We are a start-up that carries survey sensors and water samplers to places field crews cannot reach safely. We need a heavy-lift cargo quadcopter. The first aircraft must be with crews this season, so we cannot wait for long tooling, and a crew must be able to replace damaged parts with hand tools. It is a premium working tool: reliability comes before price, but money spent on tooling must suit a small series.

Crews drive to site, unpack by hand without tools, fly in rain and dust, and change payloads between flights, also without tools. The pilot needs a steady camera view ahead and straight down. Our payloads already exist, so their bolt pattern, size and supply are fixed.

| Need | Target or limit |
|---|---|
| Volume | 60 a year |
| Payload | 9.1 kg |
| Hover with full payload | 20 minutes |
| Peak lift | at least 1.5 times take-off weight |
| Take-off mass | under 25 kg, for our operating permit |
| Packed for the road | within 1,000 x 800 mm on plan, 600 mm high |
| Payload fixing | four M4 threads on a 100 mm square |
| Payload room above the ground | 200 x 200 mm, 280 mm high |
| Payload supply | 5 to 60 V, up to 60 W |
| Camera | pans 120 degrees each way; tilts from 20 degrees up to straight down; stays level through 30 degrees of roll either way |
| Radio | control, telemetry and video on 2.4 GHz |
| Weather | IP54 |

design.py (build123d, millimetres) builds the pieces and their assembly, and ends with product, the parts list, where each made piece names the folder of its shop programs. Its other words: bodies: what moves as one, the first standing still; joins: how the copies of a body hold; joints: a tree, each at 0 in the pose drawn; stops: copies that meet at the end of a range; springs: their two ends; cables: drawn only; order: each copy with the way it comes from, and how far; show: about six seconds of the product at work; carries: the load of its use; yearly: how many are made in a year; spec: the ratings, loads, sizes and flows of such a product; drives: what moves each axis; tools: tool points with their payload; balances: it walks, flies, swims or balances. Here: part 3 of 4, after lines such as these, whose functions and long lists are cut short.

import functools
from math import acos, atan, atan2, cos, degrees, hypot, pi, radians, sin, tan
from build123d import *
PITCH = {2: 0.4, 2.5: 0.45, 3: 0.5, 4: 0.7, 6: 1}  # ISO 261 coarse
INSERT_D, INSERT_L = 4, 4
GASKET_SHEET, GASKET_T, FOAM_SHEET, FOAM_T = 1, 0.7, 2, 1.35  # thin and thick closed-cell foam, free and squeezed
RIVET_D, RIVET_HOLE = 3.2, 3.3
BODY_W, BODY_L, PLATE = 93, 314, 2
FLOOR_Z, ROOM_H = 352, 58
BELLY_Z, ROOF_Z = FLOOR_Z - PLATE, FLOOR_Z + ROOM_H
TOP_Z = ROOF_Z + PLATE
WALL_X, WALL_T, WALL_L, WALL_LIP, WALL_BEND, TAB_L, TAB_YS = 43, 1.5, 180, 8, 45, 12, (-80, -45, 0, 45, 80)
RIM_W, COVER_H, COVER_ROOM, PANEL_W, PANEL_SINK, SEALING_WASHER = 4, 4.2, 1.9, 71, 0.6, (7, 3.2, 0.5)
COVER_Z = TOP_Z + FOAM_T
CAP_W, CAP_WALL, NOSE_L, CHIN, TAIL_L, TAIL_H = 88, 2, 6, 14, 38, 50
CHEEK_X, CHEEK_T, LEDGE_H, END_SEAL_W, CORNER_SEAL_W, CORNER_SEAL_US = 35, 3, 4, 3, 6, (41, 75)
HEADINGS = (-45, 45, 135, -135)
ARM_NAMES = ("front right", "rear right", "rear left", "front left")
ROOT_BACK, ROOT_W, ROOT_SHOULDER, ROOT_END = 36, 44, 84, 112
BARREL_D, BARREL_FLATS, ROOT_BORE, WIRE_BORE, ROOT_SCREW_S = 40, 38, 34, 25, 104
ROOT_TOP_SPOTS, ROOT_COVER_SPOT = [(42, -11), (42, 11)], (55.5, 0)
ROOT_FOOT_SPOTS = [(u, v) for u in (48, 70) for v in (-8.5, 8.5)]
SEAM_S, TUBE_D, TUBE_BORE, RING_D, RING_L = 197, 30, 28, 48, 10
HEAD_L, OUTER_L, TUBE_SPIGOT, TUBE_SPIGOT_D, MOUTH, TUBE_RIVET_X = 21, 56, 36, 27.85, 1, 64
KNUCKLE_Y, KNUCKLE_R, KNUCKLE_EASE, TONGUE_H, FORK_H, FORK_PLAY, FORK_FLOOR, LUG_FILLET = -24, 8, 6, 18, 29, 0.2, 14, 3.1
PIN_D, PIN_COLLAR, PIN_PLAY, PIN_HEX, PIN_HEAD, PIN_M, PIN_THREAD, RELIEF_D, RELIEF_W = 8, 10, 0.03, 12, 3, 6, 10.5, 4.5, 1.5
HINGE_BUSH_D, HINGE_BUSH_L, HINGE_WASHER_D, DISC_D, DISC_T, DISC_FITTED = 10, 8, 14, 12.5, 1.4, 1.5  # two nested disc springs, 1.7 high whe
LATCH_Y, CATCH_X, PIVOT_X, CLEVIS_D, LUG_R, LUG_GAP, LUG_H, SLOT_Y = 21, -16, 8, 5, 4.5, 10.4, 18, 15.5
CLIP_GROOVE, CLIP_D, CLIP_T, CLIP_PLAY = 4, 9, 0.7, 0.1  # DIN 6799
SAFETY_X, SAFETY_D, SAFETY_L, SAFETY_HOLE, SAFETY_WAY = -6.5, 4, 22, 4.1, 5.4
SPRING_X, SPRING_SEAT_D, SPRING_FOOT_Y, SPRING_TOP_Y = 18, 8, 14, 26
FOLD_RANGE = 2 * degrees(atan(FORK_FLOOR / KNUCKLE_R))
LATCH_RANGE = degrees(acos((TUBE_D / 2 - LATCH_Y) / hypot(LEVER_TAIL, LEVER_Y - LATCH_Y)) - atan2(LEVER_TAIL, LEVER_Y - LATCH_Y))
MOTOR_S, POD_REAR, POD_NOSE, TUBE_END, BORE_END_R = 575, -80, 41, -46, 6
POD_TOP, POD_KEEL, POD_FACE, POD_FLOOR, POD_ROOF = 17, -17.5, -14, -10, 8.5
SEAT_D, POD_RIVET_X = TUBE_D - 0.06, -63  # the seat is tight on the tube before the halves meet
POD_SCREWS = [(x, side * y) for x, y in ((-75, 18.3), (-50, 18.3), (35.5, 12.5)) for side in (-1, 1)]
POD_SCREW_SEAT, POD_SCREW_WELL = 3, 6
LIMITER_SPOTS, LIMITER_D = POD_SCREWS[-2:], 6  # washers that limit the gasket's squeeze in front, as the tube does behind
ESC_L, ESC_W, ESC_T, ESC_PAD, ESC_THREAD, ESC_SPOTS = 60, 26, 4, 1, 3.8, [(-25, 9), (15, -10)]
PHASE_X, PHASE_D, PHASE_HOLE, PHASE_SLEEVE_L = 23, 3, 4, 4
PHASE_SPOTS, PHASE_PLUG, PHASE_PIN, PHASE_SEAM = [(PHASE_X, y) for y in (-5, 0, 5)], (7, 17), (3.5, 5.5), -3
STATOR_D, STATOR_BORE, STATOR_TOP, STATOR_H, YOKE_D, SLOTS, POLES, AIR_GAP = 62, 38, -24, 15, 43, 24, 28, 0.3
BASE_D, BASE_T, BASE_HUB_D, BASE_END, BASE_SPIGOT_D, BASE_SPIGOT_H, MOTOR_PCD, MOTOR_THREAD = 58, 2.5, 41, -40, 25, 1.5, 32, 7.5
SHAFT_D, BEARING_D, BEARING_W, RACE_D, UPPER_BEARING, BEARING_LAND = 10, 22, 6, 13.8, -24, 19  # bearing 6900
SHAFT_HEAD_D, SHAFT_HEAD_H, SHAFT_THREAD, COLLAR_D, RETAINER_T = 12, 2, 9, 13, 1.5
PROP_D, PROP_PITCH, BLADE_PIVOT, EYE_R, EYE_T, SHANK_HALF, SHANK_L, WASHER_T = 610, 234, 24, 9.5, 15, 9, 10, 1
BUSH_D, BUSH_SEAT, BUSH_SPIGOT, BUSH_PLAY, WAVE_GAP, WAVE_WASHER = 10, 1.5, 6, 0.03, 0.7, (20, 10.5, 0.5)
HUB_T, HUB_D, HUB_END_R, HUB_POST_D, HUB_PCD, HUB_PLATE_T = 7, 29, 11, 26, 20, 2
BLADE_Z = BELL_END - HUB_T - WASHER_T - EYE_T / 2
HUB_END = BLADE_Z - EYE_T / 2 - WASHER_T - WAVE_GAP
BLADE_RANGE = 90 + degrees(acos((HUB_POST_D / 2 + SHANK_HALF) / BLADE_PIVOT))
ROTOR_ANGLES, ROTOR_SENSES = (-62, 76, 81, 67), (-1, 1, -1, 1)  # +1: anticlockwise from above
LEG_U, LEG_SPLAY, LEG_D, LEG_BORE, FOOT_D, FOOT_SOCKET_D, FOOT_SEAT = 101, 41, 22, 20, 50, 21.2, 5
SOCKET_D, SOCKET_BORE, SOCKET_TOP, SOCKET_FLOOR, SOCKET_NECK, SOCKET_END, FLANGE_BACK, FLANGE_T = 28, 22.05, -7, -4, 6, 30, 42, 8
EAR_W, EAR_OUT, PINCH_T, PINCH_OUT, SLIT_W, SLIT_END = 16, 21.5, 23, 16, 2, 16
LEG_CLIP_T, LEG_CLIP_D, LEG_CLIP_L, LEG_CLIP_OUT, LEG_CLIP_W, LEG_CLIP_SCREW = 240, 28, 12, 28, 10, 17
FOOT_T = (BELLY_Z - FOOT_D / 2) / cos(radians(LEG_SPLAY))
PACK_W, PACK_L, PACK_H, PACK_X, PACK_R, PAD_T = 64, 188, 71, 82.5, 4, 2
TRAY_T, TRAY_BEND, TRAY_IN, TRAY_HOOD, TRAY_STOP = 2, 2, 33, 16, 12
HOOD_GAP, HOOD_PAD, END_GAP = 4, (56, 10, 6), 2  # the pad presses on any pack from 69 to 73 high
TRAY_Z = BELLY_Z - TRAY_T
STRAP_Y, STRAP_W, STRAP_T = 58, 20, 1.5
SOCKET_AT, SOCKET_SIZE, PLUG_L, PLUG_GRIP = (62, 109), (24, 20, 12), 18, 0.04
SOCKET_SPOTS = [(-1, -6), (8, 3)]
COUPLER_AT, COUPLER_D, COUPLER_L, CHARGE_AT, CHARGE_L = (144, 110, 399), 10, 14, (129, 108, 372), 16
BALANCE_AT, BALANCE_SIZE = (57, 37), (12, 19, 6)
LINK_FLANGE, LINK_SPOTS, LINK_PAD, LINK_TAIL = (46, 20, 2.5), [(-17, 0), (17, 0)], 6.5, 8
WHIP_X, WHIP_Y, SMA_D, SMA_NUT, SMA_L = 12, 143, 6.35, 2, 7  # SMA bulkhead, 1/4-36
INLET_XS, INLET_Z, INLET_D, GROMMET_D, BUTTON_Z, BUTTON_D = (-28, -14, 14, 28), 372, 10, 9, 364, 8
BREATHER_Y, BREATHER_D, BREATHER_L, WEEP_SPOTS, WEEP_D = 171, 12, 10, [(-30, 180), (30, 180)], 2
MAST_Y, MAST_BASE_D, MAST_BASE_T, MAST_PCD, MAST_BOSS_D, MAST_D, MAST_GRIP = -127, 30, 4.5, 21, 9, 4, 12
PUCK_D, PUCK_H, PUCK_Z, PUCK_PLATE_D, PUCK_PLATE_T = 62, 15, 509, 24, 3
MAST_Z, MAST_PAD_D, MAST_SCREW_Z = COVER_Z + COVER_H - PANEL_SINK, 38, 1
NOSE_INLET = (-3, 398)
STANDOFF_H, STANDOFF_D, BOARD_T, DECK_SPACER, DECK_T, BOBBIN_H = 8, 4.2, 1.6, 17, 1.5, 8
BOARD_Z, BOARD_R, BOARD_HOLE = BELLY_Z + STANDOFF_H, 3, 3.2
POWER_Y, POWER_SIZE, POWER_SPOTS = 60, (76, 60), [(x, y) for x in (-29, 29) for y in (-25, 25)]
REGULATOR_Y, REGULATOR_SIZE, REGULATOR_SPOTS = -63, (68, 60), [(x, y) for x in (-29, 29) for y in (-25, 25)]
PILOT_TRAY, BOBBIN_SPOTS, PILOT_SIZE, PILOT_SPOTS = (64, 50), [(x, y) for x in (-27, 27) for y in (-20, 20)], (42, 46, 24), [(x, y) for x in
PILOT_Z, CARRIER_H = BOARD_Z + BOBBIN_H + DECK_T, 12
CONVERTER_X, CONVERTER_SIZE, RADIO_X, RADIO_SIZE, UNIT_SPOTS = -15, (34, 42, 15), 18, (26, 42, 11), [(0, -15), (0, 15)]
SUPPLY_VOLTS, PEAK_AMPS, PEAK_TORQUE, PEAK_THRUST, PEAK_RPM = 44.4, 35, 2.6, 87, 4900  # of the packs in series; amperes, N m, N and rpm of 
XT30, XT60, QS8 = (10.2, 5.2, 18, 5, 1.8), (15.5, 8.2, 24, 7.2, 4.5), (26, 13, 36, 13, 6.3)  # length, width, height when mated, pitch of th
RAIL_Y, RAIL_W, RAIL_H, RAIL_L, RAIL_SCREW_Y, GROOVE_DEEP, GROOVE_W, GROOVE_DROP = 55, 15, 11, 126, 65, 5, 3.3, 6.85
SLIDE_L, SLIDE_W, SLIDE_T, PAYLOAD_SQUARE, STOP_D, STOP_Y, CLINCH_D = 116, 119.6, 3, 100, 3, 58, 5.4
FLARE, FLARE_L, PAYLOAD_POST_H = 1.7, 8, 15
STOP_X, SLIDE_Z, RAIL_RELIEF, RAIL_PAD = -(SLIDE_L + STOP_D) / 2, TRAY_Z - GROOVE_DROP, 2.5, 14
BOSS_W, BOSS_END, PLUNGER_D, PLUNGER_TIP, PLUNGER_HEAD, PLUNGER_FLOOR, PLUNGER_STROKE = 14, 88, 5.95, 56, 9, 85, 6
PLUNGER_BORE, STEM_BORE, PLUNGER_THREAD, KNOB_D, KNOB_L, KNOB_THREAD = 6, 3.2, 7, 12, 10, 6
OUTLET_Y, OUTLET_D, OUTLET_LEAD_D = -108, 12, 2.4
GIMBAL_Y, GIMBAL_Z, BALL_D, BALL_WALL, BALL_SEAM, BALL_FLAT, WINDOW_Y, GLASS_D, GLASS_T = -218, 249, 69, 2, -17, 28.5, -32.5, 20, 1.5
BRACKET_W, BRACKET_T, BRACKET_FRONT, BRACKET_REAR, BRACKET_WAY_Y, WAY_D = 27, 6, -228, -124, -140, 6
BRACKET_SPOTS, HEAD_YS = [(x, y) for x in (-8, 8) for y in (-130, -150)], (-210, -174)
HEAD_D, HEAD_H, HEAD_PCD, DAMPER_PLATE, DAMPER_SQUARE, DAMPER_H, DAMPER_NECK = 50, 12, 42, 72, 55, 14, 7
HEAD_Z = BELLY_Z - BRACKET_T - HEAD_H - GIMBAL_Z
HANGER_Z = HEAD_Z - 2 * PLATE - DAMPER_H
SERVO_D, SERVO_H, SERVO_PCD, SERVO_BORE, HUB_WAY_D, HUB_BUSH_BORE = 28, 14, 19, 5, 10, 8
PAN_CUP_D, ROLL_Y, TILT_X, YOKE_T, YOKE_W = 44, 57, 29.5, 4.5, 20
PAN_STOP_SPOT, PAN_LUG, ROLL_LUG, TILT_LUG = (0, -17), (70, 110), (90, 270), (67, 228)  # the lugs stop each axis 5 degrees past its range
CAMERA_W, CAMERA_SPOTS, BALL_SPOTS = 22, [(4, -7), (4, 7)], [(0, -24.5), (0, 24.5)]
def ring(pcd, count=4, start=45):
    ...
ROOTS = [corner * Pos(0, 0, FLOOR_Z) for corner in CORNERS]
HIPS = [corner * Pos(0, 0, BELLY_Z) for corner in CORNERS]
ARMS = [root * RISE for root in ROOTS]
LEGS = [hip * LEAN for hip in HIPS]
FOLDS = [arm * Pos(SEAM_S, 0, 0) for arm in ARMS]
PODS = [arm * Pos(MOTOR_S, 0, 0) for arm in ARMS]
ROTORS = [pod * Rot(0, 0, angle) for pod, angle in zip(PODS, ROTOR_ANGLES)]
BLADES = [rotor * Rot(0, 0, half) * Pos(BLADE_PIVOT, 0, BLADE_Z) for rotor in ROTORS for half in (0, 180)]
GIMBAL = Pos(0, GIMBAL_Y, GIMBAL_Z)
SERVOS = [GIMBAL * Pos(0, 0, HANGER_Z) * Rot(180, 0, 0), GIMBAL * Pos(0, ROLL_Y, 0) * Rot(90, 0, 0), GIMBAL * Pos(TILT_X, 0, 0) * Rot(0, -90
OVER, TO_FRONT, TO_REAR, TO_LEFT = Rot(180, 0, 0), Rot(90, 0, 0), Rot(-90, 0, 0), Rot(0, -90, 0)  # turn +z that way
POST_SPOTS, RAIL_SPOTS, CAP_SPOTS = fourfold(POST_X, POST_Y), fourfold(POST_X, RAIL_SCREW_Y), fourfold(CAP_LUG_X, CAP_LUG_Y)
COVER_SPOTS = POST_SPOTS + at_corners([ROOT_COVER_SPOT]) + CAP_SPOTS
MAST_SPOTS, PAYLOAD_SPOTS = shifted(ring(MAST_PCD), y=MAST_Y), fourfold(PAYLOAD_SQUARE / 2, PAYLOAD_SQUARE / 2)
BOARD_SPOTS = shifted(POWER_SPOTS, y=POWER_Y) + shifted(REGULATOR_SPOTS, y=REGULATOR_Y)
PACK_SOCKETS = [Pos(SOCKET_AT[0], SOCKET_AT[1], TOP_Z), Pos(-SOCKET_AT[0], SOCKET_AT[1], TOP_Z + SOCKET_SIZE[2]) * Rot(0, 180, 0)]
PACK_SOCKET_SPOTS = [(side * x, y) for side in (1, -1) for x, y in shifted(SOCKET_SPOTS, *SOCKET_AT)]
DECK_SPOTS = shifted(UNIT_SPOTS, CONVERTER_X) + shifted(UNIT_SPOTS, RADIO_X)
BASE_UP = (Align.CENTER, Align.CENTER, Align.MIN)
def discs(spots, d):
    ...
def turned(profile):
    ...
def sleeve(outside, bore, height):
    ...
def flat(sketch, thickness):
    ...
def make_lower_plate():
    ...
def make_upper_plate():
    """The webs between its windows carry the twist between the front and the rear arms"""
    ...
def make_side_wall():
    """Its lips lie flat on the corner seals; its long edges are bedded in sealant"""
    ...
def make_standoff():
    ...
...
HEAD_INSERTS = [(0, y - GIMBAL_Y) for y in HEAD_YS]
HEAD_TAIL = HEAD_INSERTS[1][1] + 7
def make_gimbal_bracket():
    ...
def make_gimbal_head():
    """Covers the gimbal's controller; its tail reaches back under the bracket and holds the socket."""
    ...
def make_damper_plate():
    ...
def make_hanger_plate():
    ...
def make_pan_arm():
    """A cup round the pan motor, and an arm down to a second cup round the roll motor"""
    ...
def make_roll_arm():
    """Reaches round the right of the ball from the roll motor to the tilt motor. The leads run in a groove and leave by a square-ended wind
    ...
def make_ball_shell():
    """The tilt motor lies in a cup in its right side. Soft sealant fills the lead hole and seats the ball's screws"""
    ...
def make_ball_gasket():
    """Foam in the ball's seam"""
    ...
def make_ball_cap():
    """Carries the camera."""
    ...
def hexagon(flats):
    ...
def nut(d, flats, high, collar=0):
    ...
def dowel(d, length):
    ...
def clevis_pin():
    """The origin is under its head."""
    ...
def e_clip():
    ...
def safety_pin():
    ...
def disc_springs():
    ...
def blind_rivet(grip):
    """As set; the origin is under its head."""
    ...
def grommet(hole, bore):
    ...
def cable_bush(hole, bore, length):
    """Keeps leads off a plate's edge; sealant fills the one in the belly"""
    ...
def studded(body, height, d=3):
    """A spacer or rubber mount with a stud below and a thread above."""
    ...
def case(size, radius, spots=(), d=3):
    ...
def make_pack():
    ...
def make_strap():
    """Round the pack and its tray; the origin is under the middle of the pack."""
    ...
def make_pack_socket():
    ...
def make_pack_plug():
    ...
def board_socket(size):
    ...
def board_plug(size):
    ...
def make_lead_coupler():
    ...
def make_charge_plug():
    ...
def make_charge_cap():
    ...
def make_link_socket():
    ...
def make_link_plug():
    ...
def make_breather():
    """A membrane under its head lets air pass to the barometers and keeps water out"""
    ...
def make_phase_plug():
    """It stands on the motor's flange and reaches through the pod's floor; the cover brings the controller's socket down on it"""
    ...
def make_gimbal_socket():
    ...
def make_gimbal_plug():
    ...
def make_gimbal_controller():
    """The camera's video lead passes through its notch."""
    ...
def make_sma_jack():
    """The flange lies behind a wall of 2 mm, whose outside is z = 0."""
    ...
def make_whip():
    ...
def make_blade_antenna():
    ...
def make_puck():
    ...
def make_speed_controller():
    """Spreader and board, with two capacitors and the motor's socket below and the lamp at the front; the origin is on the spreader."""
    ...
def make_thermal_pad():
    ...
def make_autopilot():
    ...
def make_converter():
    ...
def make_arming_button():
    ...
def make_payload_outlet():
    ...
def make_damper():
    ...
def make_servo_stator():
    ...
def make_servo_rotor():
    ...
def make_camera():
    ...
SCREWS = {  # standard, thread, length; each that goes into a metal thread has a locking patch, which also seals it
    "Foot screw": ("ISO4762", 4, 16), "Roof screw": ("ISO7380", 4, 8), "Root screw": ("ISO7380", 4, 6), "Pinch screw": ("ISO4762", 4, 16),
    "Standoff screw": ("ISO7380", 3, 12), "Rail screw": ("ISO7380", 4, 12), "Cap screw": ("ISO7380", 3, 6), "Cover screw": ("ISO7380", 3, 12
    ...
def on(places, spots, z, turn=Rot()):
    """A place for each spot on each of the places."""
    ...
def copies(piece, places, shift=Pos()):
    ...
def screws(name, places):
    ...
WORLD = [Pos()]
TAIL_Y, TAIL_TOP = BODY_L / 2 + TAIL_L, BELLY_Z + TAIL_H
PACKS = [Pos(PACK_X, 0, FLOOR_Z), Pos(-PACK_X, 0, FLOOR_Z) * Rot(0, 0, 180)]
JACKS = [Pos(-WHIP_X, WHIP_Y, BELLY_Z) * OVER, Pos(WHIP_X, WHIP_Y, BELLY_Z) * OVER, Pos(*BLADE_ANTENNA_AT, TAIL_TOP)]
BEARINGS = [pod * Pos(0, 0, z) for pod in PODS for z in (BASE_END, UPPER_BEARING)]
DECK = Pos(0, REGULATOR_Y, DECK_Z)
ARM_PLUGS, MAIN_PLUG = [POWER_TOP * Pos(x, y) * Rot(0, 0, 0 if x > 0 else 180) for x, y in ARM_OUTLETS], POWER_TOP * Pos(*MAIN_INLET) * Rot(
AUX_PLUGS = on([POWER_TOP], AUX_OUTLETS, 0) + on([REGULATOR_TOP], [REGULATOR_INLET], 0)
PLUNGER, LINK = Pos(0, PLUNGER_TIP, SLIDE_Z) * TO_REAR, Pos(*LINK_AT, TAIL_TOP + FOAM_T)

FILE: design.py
CHARGE, GIMBAL_SOCKET = Pos(*CHARGE_AT) * Rot(0, 0, -90), GIMBAL * Pos(0, HEAD_TAIL, HEAD_Z)
LEG_CLIPS = [leg * Pos(0, 0, LEG_CLIP_T) for leg in LEGS[1:3]]
LATCH_SPOTS = [(PIVOT_X, LATCH_Y), (CATCH_X, LATCH_Y)]
END_SEALS = [Pos(0, end * (BODY_L - END_SEAL_W) / 2, z) * turn for end in (-1, 1) for z, turn in ((FLOOR_Z + FOAM_T, OVER), (ROOF_Z - FOAM_T, Rot()))]
CORNER_SEALS = [root * Pos(u, side * ROOT_W / 2, ROOM_H / 2) * (TO_REAR if side > 0 else TO_FRONT)
                for root, sense in zip(ROOTS, (1, -1, 1, -1)) for u, side in zip(CORNER_SEAL_US, (sense, -sense))]
TUBE_L, LEG_L, MAST_L = MOTOR_S + TUBE_END - SEAM_S - OUTER_L, round(FOOT_T + FOOT_SEAT - SOCKET_FLOOR, 1), round(PUCK_Z - PUCK_PLATE_T - MAST_Z - MAST_BASE_T, 1)

if __name__ == "__main__":
    assembly = Compound(children=[
        Pos(0, 0, BELLY_Z) * make_lower_plate(),  # Lower plate-1
        Pos(0, 0, ROOF_Z) * make_upper_plate(),  # Upper plate-1
        *copies(make_side_wall(), [Rot(0, 0, turn) * Plane.YZ.location * Pos(0, FLOOR_Z + ROOM_H / 2, WALL_X) for turn in (180, 0)]),  # Side wall
        *copies(make_standoff(), on(WORLD, POST_SPOTS, FLOOR_Z)),  # Standoff
        *screws("Standoff screw", on(WORLD, POST_SPOTS, TRAY_Z, OVER)),  # Standoff screw
        Pos(0, 0, TOP_Z + (FOAM_T - FOAM_SHEET) / 2) * make_cover_gasket(),  # Cover gasket-1
        Pos(0, 0, COVER_Z) * make_top_cover(),  # Top cover-1
        *copies(sleeve(*SEALING_WASHER), on(WORLD, COVER_SPOTS, COVER_Z + COVER_H)),  # Sealing washer
        *screws("Cover screw", on(WORLD, COVER_SPOTS, COVER_Z + COVER_H + SEALING_WASHER[2])),  # Cover screw
        Pos(0, -BODY_L / 2, BELLY_Z) * make_nose(),  # Nose-1
        Pos(0, BODY_L / 2, BELLY_Z) * make_tail(),  # Tail-1
        *copies(sleeve(INSERT_D, 3, -INSERT_L), on(WORLD, CAP_SPOTS, FLOOR_Z, OVER) + on(WORLD, CAP_SPOTS, ROOF_Z)),  # Cap insert
        *screws("Cap screw", on(WORLD, CAP_SPOTS, BELLY_Z, OVER)),  # Cap screw
        *copies(make_end_seal(), END_SEALS),  # End seal
        *copies(make_corner_seal(), CORNER_SEALS),  # Corner seal
        *copies(grommet(INLET_D, 6.2), [Pos(x, TAIL_Y, INLET_Z) * TO_REAR for x in INLET_XS]),  # Tail grommet
        Pos(NOSE_INLET[0], -BODY_L / 2 - NOSE_L, NOSE_INLET[1]) * TO_FRONT * grommet(WAY_D, 2.5),  # Nose grommet-1
        Pos(0, BRACKET_WAY_Y, FLOOR_Z) * cable_bush(GROMMET_D, 4.5, 10),  # Belly grommet-1
        Pos(0, BREATHER_Y, BELLY_Z) * OVER * make_breather(),  # Breather-1
        Pos(0, BREATHER_Y, BELLY_Z + CAP_WALL) * nut(BREATHER_D, 18, 6),  # Breather nut-1
        Pos(0, MAST_Y, MAST_Z) * make_mast_base(),  # Mast base-1

        *screws("Mast screw", on(WORLD, MAST_SPOTS, COVER_Z + MAST_SCREW_Z, OVER)),  # Mast screw
        Pos(0, MAST_Y, MAST_Z + MAST_BASE_T) * flat(discs([(0, 0)], MAST_D), MAST_L),  # Mast rod-1
        Pos(0, MAST_Y, PUCK_Z) * OVER * make_mast_head(),  # Mast head-1
        Pos(0, MAST_Y, PUCK_Z) * make_puck(),  # Satellite receiver-1
        # packs and their plugs
        Pos(0, 0, BELLY_Z) * make_right_tray(),  # Right tray-1
        Pos(0, 0, BELLY_Z) * make_left_tray(),  # Left tray-1
        *copies(make_pack_pad(), PACKS, Pos(0, 0, -PAD_T)),  # Pack pad
        *copies(Box(*HOOD_PAD, align=BASE_UP), on(WORLD, [(x, TRAY_HOOD - TRAY_END - HOOD_PAD[1] / 2) for x in (PACK_X, -PACK_X)], BELLY_Z + TRAY_WALL_H, OVER)),  # Hood pad
        *copies(make_pack(), PACKS),  # Battery pack
        *copies(make_strap(), [Pos(x, STRAP_Y, FLOOR_Z) for x in (PACK_X, -PACK_X)]),  # Strap
        *copies(make_pack_socket(), PACK_SOCKETS),  # Pack socket
        *screws("Socket screw", on(WORLD, PACK_SOCKET_SPOTS, ROOF_Z, OVER)),  # Socket screw
        *copies(make_pack_plug(), PACK_SOCKETS),  # Pack plug
        Pos(*COUPLER_AT) * make_lead_coupler(),  # Lead coupler-1
        CHARGE * make_charge_plug(),  # Charge plug-1
        CHARGE * make_charge_cap(),  # Charge cap-1
        Pos(*BALANCE_AT, FLOOR_Z + PACK_H) * case(BALANCE_SIZE, 1),  # Balance plug-1
        LINK * Pos(0, 0, -(FOAM_T + FOAM_SHEET) / 2) * make_link_gasket(),  # Link gasket-1
        LINK * make_link_socket(),  # Link socket-1
        *copies(sleeve(INSERT_D, 3, -INSERT_L), on([LINK], LINK_SPOTS, 0)),  # Link insert
        *screws("Link screw", on([LINK], LINK_SPOTS, LINK_FLANGE[2])),  # Link screw
        LINK * make_link_plug(),  # Link plug-1
        # boards and avionics
        *copies(sleeve(STANDOFF_D, 3, STANDOFF_H), on(WORLD, BOARD_SPOTS + BOBBIN_SPOTS, BELLY_Z)),  # Clinch standoff
        Pos(0, POWER_Y, BOARD_Z) * make_power_board(),  # Power board-1
        Pos(0, REGULATOR_Y, BOARD_Z) * make_regulator_board(),  # Regulator board-1
        MAIN_PLUG * board_socket(QS8),  # Main socket-1
        MAIN_PLUG * board_plug(QS8),  # Main plug-1
        *copies(board_socket(XT60), ARM_PLUGS),  # Arm socket
        *copies(board_plug(XT60), ARM_PLUGS),  # Arm plug
        *copies(board_socket(XT30), AUX_PLUGS),  # Aux socket
        *copies(board_plug(XT30), AUX_PLUGS),  # Aux plug
        *copies(studded(hexagon(5.5), DECK_SPACER), on([DECK], REGULATOR_SPOTS, -DECK_SPACER)),  # Deck spacer
        DECK * make_deck(),  # Deck-1
        DECK * Pos(CONVERTER_X, 0, DECK_T) * make_converter(),  # Payload converter-1
        DECK * Pos(RADIO_X, 0, DECK_T) * case(RADIO_SIZE, 2, UNIT_SPOTS),  # Air radio-1
        *copies(studded(discs([(0, 0)], 8), BOBBIN_H), on(WORLD, BOBBIN_SPOTS, BOARD_Z)),  # Rubber mount
        Pos(0, 0, PILOT_Z - DECK_T) * make_pilot_tray(),  # Pilot tray-1
        Pos(0, 0, PILOT_Z) * make_autopilot(),  # Autopilot-1
        *screws("Board screw", on([Pos(0, POWER_Y)], POWER_SPOTS, BOARD_Z + BOARD_T) + on([DECK], REGULATOR_SPOTS, DECK_T) + on(WORLD, BOBBIN_SPOTS, PILOT_Z)),  # Board screw
        *screws("Unit screw", on([DECK], DECK_SPOTS, 0, OVER) + on(WORLD, PILOT_SPOTS, PILOT_Z - DECK_T, OVER)),  # Unit screw
        *copies(make_sma_jack(), JACKS),  # Antenna jack
        *copies(nut(SMA_D, 8, SMA_NUT), JACKS),  # Jack nut
        *copies(make_whip(), JACKS[:2], Pos(0, 0, SMA_NUT)),  # Whip antenna
        JACKS[2] * Pos(0, 0, SMA_NUT) * make_blade_antenna(),  # Blade antenna-1
        Pos(0, TAIL_Y, BUTTON_Z) * TO_REAR * make_arming_button(),  # Arming button-1
        Pos(0, TAIL_Y - CAP_WALL, BUTTON_Z) * TO_FRONT * nut(BUTTON_D, 13, 4),  # Button nut-1
        Pos(0, OUTLET_Y, BELLY_Z) * OVER * make_payload_outlet(),  # Payload outlet-1
        Pos(0, OUTLET_Y, FLOOR_Z) * nut(OUTLET_D, 18, 6),  # Outlet nut-1
        # roots and legs
        *copies(make_root_block(), ROOTS),  # Root block
        *screws("Roof screw", on(ROOTS, ROOT_TOP_SPOTS, ROOM_H + PLATE)),  # Roof screw
        *copies(make_leg_socket(), HIPS),  # Leg socket
        *screws("Foot screw", on(HIPS, ROOT_FOOT_SPOTS, -FLANGE_T, OVER)),  # Foot screw
        *copies(sleeve(LEG_D, LEG_BORE, LEG_L), LEGS, Pos(0, 0, SOCKET_FLOOR)),  # Leg tube
        *screws("Pinch screw", [leg * Pos(PINCH_OUT, -EAR_W / 2, PINCH_T) * TO_FRONT for leg in LEGS]),  # Pinch screw
        *copies(make_leg_clip(), LEG_CLIPS),  # Leg clip
        *screws("Clip screw", on(LEG_CLIPS, [(LEG_CLIP_SCREW, -LEG_CLIP_W / 2)], 0, TO_FRONT)),  # Clip screw
        *copies(make_foot(), LEGS, Pos(0, 0, FOOT_T)),  # Foot
        # folds
        *copies(make_root_seal(), ARMS, Plane.YZ.offset(ROOT_SHOULDER).location),  # Root seal
        *copies(make_inner_hinge(), FOLDS),  # Inner hinge
        *screws("Root screw", [arm * Pos(ROOT_SCREW_S, 0, 0) * turn * Pos(0, 0, BARREL_FLATS / 2) for arm in ARMS for turn in (TO_FRONT, TO_REAR)]),  # Root screw
        *copies(make_outer_hinge(), FOLDS),  # Outer hinge
        *copies(sleeve(HINGE_BUSH_D + 0.04, PIN_D, HINGE_BUSH_L), [fold * Pos(0, KNUCKLE_Y, z) for fold in FOLDS for z in (-TONGUE_H / 2, TONGUE_H / 2 - HINGE_BUSH_L)]),  # Hinge bush
        *copies(make_hinge_pin(), FOLDS, Pos(0, KNUCKLE_Y, 0)),  # Hinge pin
        *copies(sleeve(HINGE_WASHER_D, PIN_D + 0.1, WASHER_T), [fold * Pos(0, KNUCKLE_Y, z) for fold in FOLDS for z in (-FORK_SEAT, TONGUE_H / 2)]),  # Hinge washer
        *copies(disc_springs(), FOLDS, Pos(0, KNUCKLE_Y, -FORK_H / 2) * OVER),  # Disc spring
        *copies(nut(PIN_M, 10, 5.2, 1.8), FOLDS, Pos(0, KNUCKLE_Y, -FORK_H / 2 - DISC_FITTED) * OVER),  # Hinge nut
        *copies(make_latch_lever(), FOLDS),  # Latch lever
        *copies(clevis_pin(), FOLDS, Pos(PIVOT_X, LATCH_Y, LUG_H / 2)),  # Latch pivot
        *copies(clevis_pin(), FOLDS, Pos(CATCH_X, LATCH_Y, LUG_H / 2)),  # Latch catch
        *copies(e_clip(), on(FOLDS, LATCH_SPOTS, -LUG_H / 2 - CLIP_PLAY - CLIP_T, Rot(0, 0, -90))),  # Latch clip
        *copies(make_latch_spring(), FOLDS, Pos(SPRING_X, SPRING_FOOT_Y, 0) * TO_REAR),  # Latch spring
        *copies(safety_pin(), FOLDS, Pos(SAFETY_X, LATCH_Y, LUG_H / 2)),  # Safety pin
        *copies(make_arm_tube(), FOLDS, Pos(OUTER_L, 0, 0)),  # Arm tube
        *copies(blind_rivet((TUBE_D - WIRE_BORE) / 2 + 0.1), FOLDS, Pos(TUBE_RIVET_X, 0, -TUBE_D / 2) * OVER),  # Tube rivet
        # pods
        *copies(make_pod_base(), PODS),  # Pod base
        *copies(blind_rivet(0.1 - POD_KEEL - TUBE_BORE / 2), PODS, Pos(POD_RIVET_X, 0, POD_KEEL) * OVER),  # Pod rivet
        *copies(make_pod_gasket(), PODS, Pos(0, 0, -GASKET_SHEET / 2)),  # Pod gasket
        *copies(sleeve(LIMITER_D, 3.2, GASKET_T), on(PODS, LIMITER_SPOTS, -SPLIT)),  # Gasket limiter
        *copies(make_pod_cover(), PODS),  # Pod cover
        *screws("Pod screw", on(PODS, POD_SCREWS, POD_SCREW_SEAT)),  # Pod screw
        *copies(make_lamp_lens(), PODS, Pos(POD_NOSE, 0, 0)),  # Lamp lens
        *copies(make_thermal_pad(), PODS, Pos(0, 0, POD_ROOF - ESC_PAD)),  # Thermal pad
        *copies(make_speed_controller(), PODS, Pos(0, 0, POD_ROOF - ESC_PAD)),  # Speed controller
        *screws("Controller screw", on(PODS, ESC_SPOTS, POD_ROOF - ESC_PAD - ESC_T, OVER)),  # Controller screw
        # motors
        *copies(make_motor_base(), PODS),  # Motor base
        *screws("Motor screw", on(PODS, ring(MOTOR_PCD), POD_FLOOR)),  # Motor screw
        *copies(sleeve(PHASE_HOLE + 0.2, PHASE_D, -PHASE_SLEEVE_L), on(PODS, PHASE_SPOTS, POD_FACE)),  # Lead sleeve
        *copies(make_phase_plug(), PODS),  # Phase plug
        *copies(make_stator_core(), PODS),  # Stator core
        *copies(make_winding(), PODS),  # Winding
        *copies(sleeve(BEARING_D, RACE_D + 0.1, BEARING_W), BEARINGS),  # Bearing outer
        *copies(sleeve(RACE_D, SHAFT_D, BEARING_W), BEARINGS),  # Bearing inner
        *copies(make_bearing_spacer(), PODS, Pos(0, 0, LOWER_BEARING_TOP)),  # Bearing spacer
        *copies(make_bell(), ROTORS),  # Bell
        *copies(make_magnet_ring(), ROTORS),  # Magnet ring
        *copies(make_motor_shaft(), ROTORS),  # Motor shaft
        *copies(make_retainer(), ROTORS, Pos(0, 0, UPPER_BEARING + BEARING_W)),  # Retainer
        *screws("Shaft screw", on(ROTORS, [(0, 0)], UPPER_BEARING + BEARING_W + RETAINER_T)),  # Shaft screw
        # propellers
        *copies(make_hub(), ROTORS),  # Hub
        *copies(make_hub_plate(), ROTORS, Pos(0, 0, HUB_END - HUB_PLATE_T)),  # Hub plate
        *screws("Hub screw", on(ROTORS, ring(HUB_PCD), HUB_END - HUB_PLATE_T, OVER)),  # Hub screw
        *copies(make_cw_blade(), BLADES[0:2] + BLADES[4:6]),  # CW blade
        *copies(make_ccw_blade(), BLADES[2:4] + BLADES[6:8]),  # CCW blade
        *copies(make_blade_bush(), BLADES, Pos(0, 0, HUB_END - BLADE_Z)),  # Blade bush
        *copies(sleeve(20, BUSH_D + 0.1, WASHER_T), [blade * Pos(0, 0, z) for blade in BLADES for z in (EYE_T / 2, -EYE_T / 2 - WASHER_T)]),  # Blade washer
        *copies(sleeve(*WAVE_WASHER), BLADES, Pos(0, 0, HUB_END - BLADE_Z + (WAVE_GAP - WAVE_WASHER[2]) / 2)),  # Wave washer
        *screws("Blade screw", on(ROTORS, PIVOT_SPOTS, HUB_END - HUB_PLATE_T, OVER)),  # Blade screw
        # belly mount
        Pos(0, 0, SLIDE_Z) * make_front_rail(),  # Front rail-1
        Pos(0, 0, SLIDE_Z) * make_latch_rail(),  # Latch rail-1
        *screws("Rail screw", on(WORLD, RAIL_SPOTS, FLOOR_Z)),  # Rail screw
        Pos(STOP_X, -STOP_Y, TRAY_Z - RAIL_H) * dowel(STOP_D, 10),  # Slide stop-1
        Pos(0, 0, SLIDE_Z - SLIDE_T / 2) * make_payload_slide(),  # Payload slide-1
        *copies(turned([(4, -0.9), (CLINCH_D, -0.9), (CLINCH_D, 0), (7.9, 0), (7.9, 2), (4, 2)]), on(WORLD, PAYLOAD_SPOTS, SLIDE_Z + SLIDE_T / 2)),  # Payload nut
        *copies(studded(hexagon(7), PAYLOAD_POST_H, 4), on(WORLD, PAYLOAD_SPOTS, SLIDE_Z - SLIDE_T / 2, OVER)),  # Payload post
        PLUNGER * make_plunger(),  # Plunger-1
        PLUNGER * Pos(0, 0, PLUNGER_HEAD) * make_plunger_spring(),  # Plunger spring-1
        Pos(0, BOSS_END, SLIDE_Z) * TO_REAR * make_plunger_knob(),  # Plunger knob-1
        # gimbal
        Pos(0, 0, BELLY_Z) * make_gimbal_bracket(),  # Gimbal bracket-1
        *screws("Bracket screw", on(WORLD, BRACKET_SPOTS, FLOOR_Z)),  # Bracket screw
        GIMBAL * Pos(0, 0, HEAD_Z) * make_gimbal_head(),  # Gimbal head-1
        *copies(sleeve(5, 4, -6), on([GIMBAL], HEAD_INSERTS, HEAD_Z + HEAD_H)),  # Head insert
        *screws("Head screw", on(WORLD, [(0, y) for y in HEAD_YS], BELLY_Z)),  # Head screw
        GIMBAL * Pos(0, 0, HEAD_Z) * make_gimbal_controller(),  # Gimbal controller-1
        GIMBAL_SOCKET * make_gimbal_socket(),  # Gimbal socket-1
        GIMBAL_SOCKET * make_gimbal_plug(),  # Gimbal plug-1
        GIMBAL * Pos(0, 0, HEAD_Z - PLATE) * make_damper_plate(),  # Damper plate-1
        *screws("Plate screw", on([GIMBAL], HEAD_SPOTS, HEAD_Z - PLATE, OVER)),  # Plate screw
        *copies(make_damper(), on([GIMBAL], DAMPER_SPOTS, HANGER_Z + PLATE)),  # Damper
        GIMBAL * Pos(0, 0, HANGER_Z) * make_hanger_plate(),  # Hanger plate-1
        *copies(cable_bush(HUB_WAY_D, HUB_BUSH_BORE, PLATE), [GIMBAL * Pos(0, 0, HEAD_Z - PLATE) * OVER, GIMBAL * Pos(0, 0, HANGER_Z + PLATE)]),  # Gimbal grommet
        *screws("Stop screw", on([GIMBAL], [PAN_STOP_SPOT], HANGER_Z + PLATE)),  # Stop screw
        *copies(make_servo_stator(), SERVOS),  # Gimbal stator
        *copies(make_servo_rotor(), SERVOS),  # Gimbal rotor
        GIMBAL * make_pan_arm(),  # Pan arm-1
        GIMBAL * make_roll_arm(),  # Roll arm-1
        *screws("Servo screw", on(SERVOS[:2], SERVO_SPOTS, SERVO_H + YOKE_T) + on(SERVOS[1:], SERVO_SPOTS, -YOKE_T, OVER)),  # Servo screw
        *screws("Short servo screw", on(SERVOS[:1], SERVO_SPOTS, -PLATE, OVER) + on(SERVOS[2:], SERVO_SPOTS, SERVO_H + 2.5)),  # Short servo screw
        GIMBAL * make_ball_shell(),  # Ball shell-1
        GIMBAL * make_ball_cap(),  # Ball cap-1
        GIMBAL * Pos(BALL_SEAM + (GASKET_SHEET - GASKET_T) / 2, 0, 0) * TO_LEFT * make_ball_gasket(),  # Ball gasket-1
        *screws("Shell screw", [GIMBAL * Pos(BALL_SEAM - 2, y, z) * TO_LEFT for y, z in BALL_SPOTS]),  # Shell screw
        GIMBAL * make_camera(),  # Camera-1
        *screws("Camera screw", [GIMBAL * Pos(-CAMERA_W / 2 - 8, y, z) * TO_LEFT for y, z in CAMERA_SPOTS]),  # Camera screw
        GIMBAL * Pos(0, WINDOW_Y, 0) * TO_REAR * flat(discs([(0, 0)], GLASS_D), GLASS_T),  # Window-1
    ])

# ---------------------------------------------------------------- product
AL, HARD_AL, SHEET_AL, STAINLESS, HARD_STAINLESS = "aluminium 6061-T6", "aluminium 7075-T6", "aluminium 5052-H32", "stainless steel 303", "stainless steel 420"
BLACK, GUNMETAL, NYLON, RUBBER, CARBON = "#1d1e21 anodised aluminium", "#4b4f55 anodised aluminium", "#1c1d20 plastic", "black rubber", "#38393c plastic"
YELLOW, RED = "#f0c830 plastic", "#d8322a rubber"
UP, DOWN, LEFT, RIGHT, FRONT, REAR = (0, 0, 1), (0, 0, -1), (-1, 0, 0), (1, 0, 0), (0, -1, 0), (0, 1, 0)
FOUR = range(4)


def point(place, *local):
    return [round(v, 3) for v in (place * Pos(*local)).position]


def way(place, local):
    return [round(v, 5) for v in (place * Pos(*local)).position - place.position]


def one(name, k=0):
    return f"{name}-{k + 1}"


def some(name, count, k=0):
    """The k-th set of so many copies."""
    return [one(name, k * count + i) for i in range(count)]


def thread(d, start, end, male=False, pitch=None):
    return {"male": male, "d": d, "pitch": pitch or PITCH[d], "from": list(start), "to": list(end)}


def tapped(d, spots, z0, z1):
    return [thread(d, (x, y, z0), (x, y, z1)) for x, y in spots]


def bought(name, material, finish, grams, **more):
    return {"bought": name, "material": material, "finish": finish, "grams": grams, **more}


MADE = {
    (HARD_AL, BLACK): ["Inner hinge", "Outer hinge", "Leg socket", "Motor base", "Bell", "Hub", "Hub plate", "Blade bush"],
    (AL, BLACK): ["Lower plate", "Upper plate", "Root block", "Standoff", "Mast head", "Front rail", "Latch rail", "Plunger knob"],
    (AL, GUNMETAL): ["Pod base", "Pod cover", "Gimbal bracket"],
    (AL, "anodised aluminium"): ["Mast base", "Bearing spacer"],
    (SHEET_AL, BLACK): ["Side wall", "Right tray", "Left tray", "Deck", "Pilot tray", "Payload slide", "Damper plate", "Hanger plate"],
    (STAINLESS, "stainless steel"): ["Motor shaft", "Retainer", "Plunger"],
    (HARD_STAINLESS, "stainless steel"): ["Hinge pin"],
    (HARD_STAINLESS, "blackened steel"): ["Latch lever"],
    ("stainless steel 304", "stainless steel"): ["Latch spring", "Plunger spring"],
    ("PA12", NYLON): ["Nose", "Tail", "Gimbal head", "Pan arm", "Roll arm", "Ball shell", "Ball cap", "Leg clip"],
    ("PA12", "#2c3038 plastic"): ["Top cover"],
    ("resin", "white plastic"): ["Lamp lens"],
    ("PA6-GF30", "#4a4c50 plastic"): ["CW blade", "CCW blade"],
    ("foam", "black foam"): ["Pack pad", "Cover gasket", "Pod gasket", "Link gasket", "Ball gasket", "End seal", "Corner seal", "Root seal"],
    ("rubber EPDM", "#3a3a3e rubber"): ["Foot"],
    ("FR4", "green plastic"): ["Power board", "Regulator board"]}
pieces = {name: {"folder": name.lower().replace(" ", "_"), "material": material, "finish": finish} for (material, finish), names in MADE.items() for name in names}
pieces["Plunger"]["threads"] = [thread(3, (0, 0, PLUNGER_L), (0, 0, PLUNGER_L - PLUNGER_THREAD), True)]
pieces["Plunger knob"]["threads"] = tapped(3, [(0, 0)], 0, KNOB_THREAD)
pieces |= {name: {"bought": f"{standard} {'' if standard == 'TAPPING' else 'M'}{d}x{length}", "finish": "stainless steel"} for name, (standard, d, length) in SCREWS.items()}
pieces |= {name: {"bought": standard} for name, standard in {
    "Cap insert": "INSERT M3x4", "Link insert": "INSERT M3x4", "Head insert": "INSERT M4x6", "Clinch standoff": "STANDOFF M3x8", "Payload nut": "CLINCH M4",
    "Sealing washer": "NYLON M3", "Hinge nut": "ISO7040 M6", "Slide stop": "ISO2338 3x10", "Bearing outer": "BEARING 6900", "Bearing inner": "BEARING 6900",
    "Button nut": "ISO4035 M8x0.75", "Outlet nut": "ISO4035 M12x1", "Breather nut": "ISO4035 M12x1.5", "Latch clip": "DIN6799 4", "Wave washer": "DIN137 M10"}.items()}
STATOR = "wound stator 6215 of an outrunner motor, 24 slots, 130 rpm/V, 44.4 V, 25 A, 40 A peak"
SERVO = "gimbal motor 2804, direct drive, 12 V 0.6 A, hollow shaft, two bearings, 12-bit encoder and driver"
SMA_THREAD = dict(d=SMA_D, pitch=0.706)
pieces |= {
    "Arm tube": bought(f"carbon tube 30 x 28, {TUBE_L} long, with two holes of {RIVET_HOLE} in line", "carbon fibre", CARBON, 39),
    "Leg tube": bought(f"carbon tube 22 x 20, {LEG_L} long", "carbon fibre", CARBON, 45),
    "Mast rod": bought(f"carbon rod 4, {MAST_L} long", "carbon fibre", NYLON, 2),
    "Stator core": bought(STATOR, "electrical steel M270-35A", "#3f5a48 paint", 108),
    "Winding": bought(STATOR, "copper", "copper", 66),
    "Magnet ring": bought("magnet ring 69 x 22 of an outrunner motor, 28 poles N45SH in a steel band", "steel", "#c4c6c8 paint", 88),
    "Speed controller": bought("potted speed controller 12S 60 A, sensorless, with phase socket and position lamp", "FR4", "#1d3f2a plastic", 44),
    "Thermal pad": bought("thermal pad 60 x 26 x 1, 6 W/mK", "silicone", "#8fa6c4 rubber", 4),
    **{name: bought("hardened stainless clevis pin 5 x 21, grooved for an E-clip", HARD_STAINLESS, "stainless steel", 3.7) for name in ("Latch pivot", "Latch catch")},
    "Safety pin": bought("ball detent pin 4 x 22 with button head", STAINLESS, "blackened steel", 3),
    "Hinge bush": bought("steel-backed PTFE plain bush 8 x 10 x 8", "steel", "zinc steel", 1.6),
    "Hinge washer": bought("bronze thrust washer 8.1 x 14 x 1", "bronze", "bronze", 0.9),
    "Disc spring": bought("pair of nested stainless disc springs, DIN 2093 A 12.5", "stainless steel 304", "stainless steel", 1),
    **{name: bought("sealed blind rivet 3.2 x 8, stainless", "stainless steel 304", "blackened steel", 0.7, set=True) for name in ("Tube rivet", "Pod rivet")},
    "Phase plug": bought("three-pole plug with sprung 3.5 mm pins, 40 A", "PA6", YELLOW, 4),
    "Gasket limiter": bought("stainless shim washer 3.2 x 6 x 0.7", STAINLESS, "stainless steel", 0.1),
    "Lead sleeve": bought(f"silicone sleeve 3 x 4.2, {PHASE_SLEEVE_L} long", "silicone", RUBBER, 0.1),
    "Blade washer": bought("steel-backed PTFE thrust washer 10.1 x 20 x 1", "steel", "zinc steel", 1.6),
    "Battery pack": bought("lithium battery pack 6S 22.2 V 24 Ah in a splash-proof wrap, IP54, with fuse, protection and thermistor", "lithium cells", "#c3c7cf plastic", 2125),
    "Hood pad": bought("self-adhesive foam strip 10 x 6, 56 long", "foam", "black foam", 0.5),
    "Strap": bought("hook-and-loop strap 20 x 400", "fabric", "black fabric", 6),
    "Pack socket": bought("anti-spark socket 150 A, right angle", "PA6", "#85878a plastic", 14, threads=tapped(3, SOCKET_SPOTS, 0, SOCKET_SIZE[2])),
    "Pack plug": bought("anti-spark plug 150 A", "PA6", "#85878a plastic", 12),
    "Lead coupler": bought("bullet connector 8 mm in its sleeve, 150 A", "PA6", "#3c48c8 plastic", 7),
    "Charge plug": bought("XT60 charging plug, 60 A", "PA6", YELLOW, 4),
    "Charge cap": bought("rubber cap for an XT60", "rubber", "#f0c830 rubber", 0.6),
    "Balance plug": bought("shrouded balance plug, 7 pins, 3 A", "PA6", "white plastic", 1),

    "Link socket": bought("QS8 flanged panel socket, 110 A, 190 A peak", "PA6", YELLOW, 17),
    "Link plug": bought("QS8-S anti-spark loop plug, main switch, 110 A, 190 A peak", "PA6", YELLOW, 24),
    "Breather": bought("breather vent M12 with ePTFE membrane, IP67", "PA6", NYLON, 2, threads=[thread(BREATHER_D, (0, 0, 0), (0, 0, -BREATHER_L), True, 1.5)]),
    "Autopilot": bought("autopilot 5 V 3 W on its carrier, three inertial units, two barometers", "ABS", "#e0701c plastic", 60, threads=tapped(3, PILOT_SPOTS, 0, 6)),
    "Satellite receiver": bought("satellite receiver with compass, 5 V 0.5 W", "ABS", "#3c4044 plastic", 42),
    "Air radio": bought("air radio 2.4 GHz, control, telemetry and video, 17 to 60 V 4 W", "aluminium", "#30507c paint", 28, threads=tapped(3, UNIT_SPOTS, 0, 6)),
    "Payload converter": bought("buck-boost converter, 36 to 51 V in, 5 to 60 V 60 W out, set by an outside resistor, off without an outside link, fused", "aluminium", "aluminium", 45, threads=tapped(3, UNIT_SPOTS, 0, 6)),
    "Payload outlet": bought("panel socket M12, L-coded, 4 pins, 63 V 16 A, IP67", "brass", "nickel", 9, threads=[thread(OUTLET_D, (0, 0, 0), (0, 0, -PLATE - 8), True, 1)]),
    "Arming button": bought("sealed push button M8, 5 V 0.1 A", "brass", NYLON, 3, threads=[thread(BUTTON_D, (0, 0, 0), (0, 0, -9), True, 0.75)]),
    "Arm socket": bought("XT60 board socket, 60 A", "PA6", YELLOW, 4), "Arm plug": bought("XT60 plug, 60 A", "PA6", YELLOW, 4),
    "Main socket": bought("QS8 board socket, 110 A, 190 A peak", "PA6", NYLON, 14), "Main plug": bought("QS8 plug, right angle, 110 A, 190 A peak", "PA6", NYLON, 16),
    "Aux socket": bought("XT30 board socket, 15 A", "PA6", YELLOW, 1), "Aux plug": bought("XT30 plug, 15 A", "PA6", YELLOW, 1),
    "Antenna jack": bought("SMA bulkhead jack with coaxial lead", "brass", "gold", 3, threads=[thread(start=(0, 0, SMA_L), end=(0, 0, -2), male=True, **SMA_THREAD)]),
    "Jack nut": bought("bulkhead nut 1/4-36, 8 across flats", "brass", "gold", 0.4, threads=[thread(start=(0, 0, 0), end=(0, 0, SMA_NUT), **SMA_THREAD)]),
    "Whip antenna": bought("whip antenna 2.4 GHz, SMA", "TPE", NYLON, 11, threads=[thread(start=(0, 0, 0), end=(0, 0, 6), **SMA_THREAD)]),
    "Blade antenna": bought("blade antenna 2.4 GHz, SMA", "ABS", "#38383a plastic", 9, threads=[thread(start=(0, 0, 0), end=(0, 0, 6), **SMA_THREAD)]),
    "Deck spacer": bought("hexagon spacer M3 x 17, male-female", "aluminium", "aluminium", 1.2, threads=[thread(3, (0, 0, 0), (0, 0, -6), True), *tapped(3, [(0, 0)], DECK_SPACER, DECK_SPACER - 6)]),
    "Payload post": bought("hexagon spacer M4 x 15, male-female", STAINLESS, "stainless steel", 4.7,
                           threads=[thread(4, (0, 0, 0), (0, 0, -6), True), *tapped(4, [(0, 0)], PAYLOAD_POST_H, PAYLOAD_POST_H - 8)]),
    "Rubber mount": bought("anti-vibration mount 8 x 8, M3 male-female", "steel", RUBBER, 1.5, threads=[thread(3, (0, 0, 0), (0, 0, -6), True), *tapped(3, [(0, 0)], BOBBIN_H, BOBBIN_H - 6)]),
    "Tail grommet": bought("rubber grommet 6.2 x 10 x 2", "rubber", RUBBER, 0.4),
    "Belly grommet": bought("flanged rubber cable bush 4.5 x 9.5 x 10", "rubber", RUBBER, 0.8),
    "Gimbal grommet": bought("flanged rubber cable bush 8 x 10.5 x 2", "rubber", RUBBER, 0.2),
    "Nose grommet": bought("rubber grommet 2.5 x 6 x 2", "rubber", RUBBER, 0.2),
    "Damper": bought("silicone damper ball 15 x 14", "silicone", RUBBER, 1.5),
    "Gimbal stator": bought(SERVO, "aluminium", BLACK, 20, threads=tapped(2.5, SERVO_SPOTS, 0, 4.5)),
    "Gimbal rotor": bought(SERVO, "aluminium", BLACK, 14, threads=tapped(2.5, SERVO_SPOTS, SERVO_H, SERVO_H - 4.5)),
    "Gimbal controller": bought("potted three-axis gimbal controller 12 V 1 W", "FR4", "green plastic", 6),
    "Gimbal socket": bought("sealed latching socket, 10 pins, 3 A", "PA6", NYLON, 1), "Gimbal plug": bought("sealed latching plug, 10 pins, 3 A", "PA6", NYLON, 1),
    "Camera": bought("camera module 1080p with Ethernet and inertial sensor, 12 V 1.5 W", "aluminium", NYLON, 32,
                     threads=[thread(2, (-CAMERA_W / 2, y, z), (5 - CAMERA_W / 2, y, z)) for y, z in CAMERA_SPOTS]),
    "Window": bought("glass disc 20 x 1.5", "glass", "#10151c glass", 1.2)}


def blade(i):
    """The name of the i-th of the eight blades."""
    return one("CCW blade" if ROTOR_SENSES[i // 2] > 0 else "CW blade", i // 4 * 2 + i % 2)


def each(names, k):
    return [one(name, k) for name in names]


def blade_body(i):
    return f"{ARM_NAMES[i // 2]} blade {i % 2 + 1}"


def stowed(k):
    """The hub across its arm and both blades back under the tube, ready for folding."""
    return {f"{ARM_NAMES[k]} rotor": ROTOR_SENSES[k] * (90 - ROTOR_ANGLES[k]), f"{blade_body(2 * k)} fold": 90, f"{blade_body(2 * k + 1)} fold": -90}


SAFETY_OUT = SAFETY_L + 3
bodies = {"frame": ["Lower plate-1"]}  # with the autopilot and the gimbal's hanger, which give a little on their rubber mounts
joints, stops, springs, drives, joins = [], [], [], [], []
for k, name in enumerate(ARM_NAMES):
    arm, latch, safety, rotor, fold = f"{name} arm", f"{name} lever", f"{name} pin", f"{name} bell", FOLDS[k]
    bodies[arm] = (each(["Outer hinge", "Latch pivot", "Latch spring", "Arm tube", "Tube rivet", "Pod rivet", "Pod base", "Pod gasket", "Pod cover", "Lamp lens", "Thermal pad", "Speed controller",
                         "Phase plug", "Motor base", "Stator core", "Winding"], k) + [one("Latch clip", 2 * k)] + some("Hinge bush", 2, k)
                   + some("Pod screw", 6, k) + some("Gasket limiter", 2, k) + some("Controller screw", 2, k) + some("Motor screw", 4, k) + some("Lead sleeve", 3, k) + some("Bearing outer", 2, k))
    bodies[latch], bodies[safety] = [one("Latch lever", k)], [one("Safety pin", k)]
    bodies[rotor] = (each(["Bell", "Magnet ring", "Motor shaft", "Bearing spacer", "Retainer", "Shaft screw", "Hub", "Hub plate"], k)
                     + some("Bearing inner", 2, k) + some("Hub screw", 4, k) + some("Blade bush", 2, k) + some("Blade washer", 4, k) + some("Wave washer", 2, k) + some("Blade screw", 2, k))
    joints += [
        # The hook holds the arm open, and the sprung washers' friction holds it folded
        {"name": f"{name} fold", "type": "hinge", "on": "frame", "moves": arm, "at": point(fold, 0, KNUCKLE_Y, 0), "axis": way(fold, DOWN), "range": [0, FOLD_RANGE],
         "after": {f"{name} latch": LATCH_RANGE} | stowed(k), "holds_by": [one("Latch lever", k), one("Latch catch", k)]},
        {"name": f"{name} safety", "type": "slide", "on": "frame", "moves": safety, "at": point(fold, SAFETY_X, LATCH_Y, 0), "axis": way(fold, UP), "range": [0, SAFETY_OUT], "loose": True},
        {"name": f"{name} latch", "type": "hinge", "on": arm, "moves": latch, "at": point(fold, PIVOT_X, LATCH_Y, 0), "axis": way(fold, DOWN), "range": [0, LATCH_RANGE]},
        {"name": f"{name} rotor", "type": "hinge", "on": arm, "moves": rotor, "at": point(PODS[k], 0, 0, STATOR_TOP), "axis": way(PODS[k], (0, 0, ROTOR_SENSES[k]))}]
    stops += [{"joint": f"{name} fold", "at": at, "between": each(["Outer hinge", "Inner hinge"], k)} for at in (0, FOLD_RANGE)]
    stops += [{"joint": f"{name} latch", "at": at, "between": each(["Latch lever", other], k)} for at, other in ((0, "Latch catch"), (LATCH_RANGE, "Outer hinge"))]
    springs.append({"copy": one("Latch spring", k), "from": [arm, point(fold, SPRING_X, SPRING_FOOT_Y, 0)], "to": [latch, point(fold, SPRING_X, SPRING_TOP_Y, 0)]})
    drives.append({"joint": f"{name} rotor", "by": each(["Stator core", "Magnet ring"], k), "rated": 1.8, "peak": PEAK_TORQUE, "speed": PEAK_RPM * 6, "brake": False})
    for i in (2 * k, 2 * k + 1):
        bodies[blade_body(i)] = [blade(i)]
        joints.append({"name": f"{blade_body(i)} fold", "type": "hinge", "on": rotor, "moves": blade_body(i), "at": point(BLADES[i], 0, 0, 0), "axis": way(BLADES[i], UP),
                       "range": [-BLADE_RANGE, BLADE_RANGE], "holds_by": [one("Blade washer", 2 * i + 1), blade(i)]})
        stops += [{"joint": f"{blade_body(i)} fold", "at": at, "between": [blade(i), one("Hub", k)]} for at in (-BLADE_RANGE, BLADE_RANGE)]
        joins += [[one("Bearing outer", i), one("Motor base", k), "glue"], [one("Corner seal", i), one("Root block", k), "glue"], [one("Hinge bush", i), one("Outer hinge", k), "press"],
                  [one("Latch clip", i), one(("Latch pivot", "Latch catch")[i % 2], k), "snap"]]
    joins += [[copy, one("Motor base", k), "press"] for copy in some("Lead sleeve", 3, k)]
    joins += [[one(a, k), one(b, k), how] for a, b, how in (
        ("Arm tube", "Outer hinge", "glue"), ("Tube rivet", "Outer hinge", "stake"), ("Pod rivet", "Arm tube", "stake"), ("Arm tube", "Pod base", "clamp"), ("Arm tube", "Pod cover", "clamp"),
        ("Phase plug", "Motor base", "glue"), ("Phase plug", "Speed controller", "press"),
        ("Lamp lens", "Pod cover", "glue"), ("Stator core", "Motor base", "glue"), ("Magnet ring", "Bell", "glue"), ("Motor shaft", "Bell", "press"),
        ("Leg tube", "Leg socket", "clamp"), ("Foot", "Leg tube", "press"))]

bodies |= {
    "slide": ["Payload slide-1", *some("Payload nut", 4), *some("Payload post", 4)], "plunger": ["Plunger-1", "Plunger knob-1"],
    "pan arm": ["Gimbal rotor-1", "Pan arm-1", "Gimbal stator-2", *some("Servo screw", 4, 0), *some("Servo screw", 4, 2)],
    "roll arm": ["Gimbal rotor-2", "Roll arm-1", "Gimbal stator-3", *some("Servo screw", 4, 1), *some("Servo screw", 4, 3)],
    "ball": ["Gimbal rotor-3", "Ball shell-1", "Ball gasket-1", "Ball cap-1", "Camera-1", "Window-1", *some("Short servo screw", 4, 1), *some("Shell screw", 2), *some("Camera screw", 2)]}
joints += [
    {"name": "payload latch", "type": "slide", "on": "frame", "moves": "plunger", "at": point(PLUNGER, 0, 0, 0), "axis": REAR, "range": [0, PLUNGER_STROKE]},
    {"name": "payload slide", "type": "slide", "on": "frame", "moves": "slide", "at": [0, 0, SLIDE_Z], "axis": RIGHT, "range": [0, RAIL_L], "comes_out": True,
     "after": {"payload latch": PLUNGER_STROKE}, "holds_by": ["Plunger-1", "Payload slide-1"]}]
stops += [{"joint": "payload latch", "at": 0, "between": ["Plunger knob-1", "Latch rail-1"]}, {"joint": "payload latch", "at": PLUNGER_STROKE, "between": ["Plunger-1", "Latch rail-1"]},
          {"joint": "payload slide", "at": 0, "between": ["Payload slide-1", "Slide stop-1"]}]
springs.append({"copy": "Plunger spring-1", "from": ["frame", [0, PLUNGER_FLOOR, SLIDE_Z]], "to": ["plunger", point(PLUNGER, 0, 0, PLUNGER_HEAD)]})
for k, (name, base, moves, axis, limits) in enumerate((("camera pan", "frame", "pan arm", UP, [-150, 150]), ("camera roll", "pan arm", "roll arm", REAR, [-40, 40]), ("camera tilt", "roll arm", "ball", RIGHT, [-25, 90]))):
    joints.append({"name": name, "type": "hinge", "on": base, "moves": moves, "at": point(SERVOS[k], 0, 0, SERVO_H / 2), "axis": axis, "range": limits})
    drives.append({"joint": name, "by": each(["Gimbal stator", "Gimbal rotor"], k), "rated": 0.02, "peak": 0.035, "speed": 90, "brake": False})
joins += [[copy, "Lower plate-1", "press"] for copy in some("Clinch standoff", 12)]
joins += [[copy, "Payload slide-1", "press"] for copy in some("Payload nut", 4)]
joins += [[copy, "Gimbal head-1", "press"] for copy in some("Head insert", 2)]
joins += [[one("Cap insert", i), "Tail-1" if i % 2 else "Nose-1", "press"] for i in range(8)]
joins += [[copy, "Tail-1", "press"] for copy in some("Link insert", 2)]
joins += [[copy, "Tail-1", "snap"] for copy in some("Tail grommet", 4)]
joins += [[copy, plate, "snap"] for copy in some("Damper", 4) for plate in ("Damper plate-1", "Hanger plate-1")]
joins += [[one("End seal", i), "Nose-1" if i < 2 else "Tail-1", "glue"] for i in FOUR]
SOCKETS = ["Main socket-1", *some("Arm socket", 4), *some("Aux socket", 3)]
for socket in SOCKETS:
    joins += [[socket, "Regulator board-1" if socket == SOCKETS[-1] else "Power board-1", "solder"], [socket.replace("socket", "plug"), socket, "press"]]
for k, tray in enumerate(("Right tray-1", "Left tray-1")):
    joins += [[one("Pack pad", k), tray, "glue"], [one("Hood pad", k), tray, "glue"], [one("Strap", k), tray, "tie"], [one("Strap", k), one("Battery pack", k), "tie"],
              [one("Pack plug", k), one("Pack socket", k), "press"], [one("Leg clip", k), one("Leg tube", k + 1), "clamp"]]
joins += [["Slide stop-1", "Front rail-1", "glue"], ["Nose grommet-1", "Nose-1", "snap"], ["Belly grommet-1", "Lower plate-1", "press"],
          ["Link plug-1", "Link socket-1", "press"], ["Mast rod-1", "Mast base-1", "glue"], ["Mast rod-1", "Mast head-1", "glue"], ["Satellite receiver-1", "Mast head-1", "glue"],
          ["Gimbal controller-1", "Damper plate-1", "glue"], ["Window-1", "Ball shell-1", "glue"], ["Gimbal socket-1", "Gimbal head-1", "glue"], ["Gimbal plug-1", "Gimbal socket-1", "press"],
          ["Charge cap-1", "Charge plug-1", "press"], ["Gimbal grommet-1", "Damper plate-1", "press"], ["Gimbal grommet-2", "Hanger plate-1", "press"]]


# ---------------------------------------------------------------- order of assembly
# Each lead is drawn in with the pieces that it passes, and those of the packs come with them, plugs and all; the steps name only the pieces
def put(names, side=None, travel=40, place=Pos()):
    step = {"put": [names] if isinstance(names, str) else names}
    return step | {"from": way(place, side), "travel": travel} if side else step


def group(name, *steps):
    return {"group": name, "steps": list(steps)}


def arm_groups(k):
    """Motor, pod and propeller of one arm, built on the bench."""
    pod, name = PODS[k], ARM_NAMES[k]
    step = lambda names, side=None, travel=40: put(one(names, k) if isinstance(names, str) and names[0] != "@" else names, side, travel, pod)
    return [
        group(f"{name} bell", step("Bell"), step("Motor shaft", DOWN), step("Magnet ring", UP)),
        group(f"{name} motor", step("Motor base"), step(some("Lead sleeve", 3, k), UP, 10), step("Phase plug", UP, 10),
              step(each(["Stator core", "Winding"], k), DOWN), step(each(["Bearing outer", "Bearing inner"], 2 * k), DOWN, 15), step("Bearing spacer", UP),
              step(each(["Bearing outer", "Bearing inner"], 2 * k + 1), UP, 20), step(f"@{name} bell", DOWN), step("Retainer", UP, 15), step("Shaft screw", UP, 20)),
        group(f"{name} pod cover", step("Pod cover"), step("Thermal pad", DOWN, 15), step("Speed controller", DOWN, 20), step(some("Controller screw", 2, k), DOWN, 20), step("Lamp lens", RIGHT, 15)),
        group(f"{name} pod base", step("Pod base"), step(f"@{name} motor", DOWN, 25), step(some("Motor screw", 4, k), UP, 25)),
        group(f"{name} arm", step("Outer hinge"), step([one("Hinge bush", 2 * k)], DOWN, 15), step([one("Hinge bush", 2 * k + 1)], UP, 15), step("Latch spring", REAR, 15), step("Latch lever", REAR, 15),
              step("Latch pivot", UP, 25), step([one("Latch clip", 2 * k)], REAR, 10), step("Arm tube", RIGHT), step("Tube rivet", DOWN, 10), step(f"@{name} pod base", DOWN, 25), step("Pod rivet", DOWN, 10),
              step("Pod gasket", UP, 25), step(some("Gasket limiter", 2, k), UP, 5), step(f"@{name} pod cover", UP, 30), step(some("Pod screw", 6, k), UP, 30)),
        group(f"{name} propeller", step("Hub"), step(some("Blade bush", 2, k), DOWN, 15), step([one("Blade washer", 4 * k + i) for i in (0, 2)], DOWN, 15), step([blade(2 * k), blade(2 * k + 1)], DOWN, 25),
              step([one("Blade washer", 4 * k + i) for i in (1, 3)], DOWN, 15), step(some("Wave washer", 2, k), DOWN, 15), step("Hub plate", DOWN, 15), step(some("Blade screw", 2, k), DOWN, 30))]


def fit_root(k):
    """Before the nose and the tail go on, while a driver reaches the inboard screw."""
    fold = FOLDS[k]
    return [put(one("Root seal", k), RIGHT, 40, fold), put(one("Inner hinge", k), RIGHT, 40, fold), put(one("Root screw", 2 * k), FRONT, 10, fold), put(one("Root screw", 2 * k + 1), REAR, 10, fold)]


def hang_arm(k):
    fold, name = FOLDS[k], ARM_NAMES[k]
    return [put(f"@{name} arm", RIGHT, 35, fold), put(some("Hinge washer", 2, k), FRONT, 20, fold), put(one("Hinge pin", k), UP, 45, fold), put(one("Disc spring", k), DOWN, 15, fold),
            put(one("Hinge nut", k), DOWN, 15, fold), put(one("Latch catch", k), UP, 25, fold), put(one("Latch clip", 2 * k + 1), REAR, 10, fold), put(one("Safety pin", k), UP, SAFETY_OUT, fold),
            put(f"@{name} propeller", DOWN, 20, fold), put(some("Hub screw", 4, k), DOWN, 35, fold)]


def fit_leg(k):
    leg = LEGS[k]
    clip = [put(one("Leg clip", k - 1), UP, LEG_L - LEG_CLIP_T + 10, leg), put(one("Clip screw", k - 1), FRONT, 15, leg)] if HEADINGS[k] > 0 else []
    return [put(one("Leg tube", k), UP, 40, leg), put(one("Pinch screw", k), FRONT, 20, leg), *clip, put(one("Foot", k), UP, 40, leg)]


def pick(name, *numbers):
    return [f"{name}-{n}" for n in numbers]


order = [
    *[step for k in FOUR for step in arm_groups(k)],
    group("power board", put("Power board-1"), put(SOCKETS[:-1], UP, 15)),
    group("regulator board", put("Regulator board-1"), put(SOCKETS[-1], UP, 15)),
    group("pilot", put("Pilot tray-1"), put("Autopilot-1", UP), put(some("Unit screw", 4, 1), DOWN, 15)),
    group("deck", put("Deck-1"), put(["Payload converter-1", "Air radio-1"], UP), put(some("Unit screw", 4), DOWN, 15)),
    group("nose", put("Nose-1"), put(pick("Cap insert", 1, 3), DOWN, 8), put(pick("Cap insert", 5, 7), UP, 8), put("Nose grommet-1", FRONT, 10), put("End seal-1", DOWN, 5), put("End seal-2", UP, 5)),
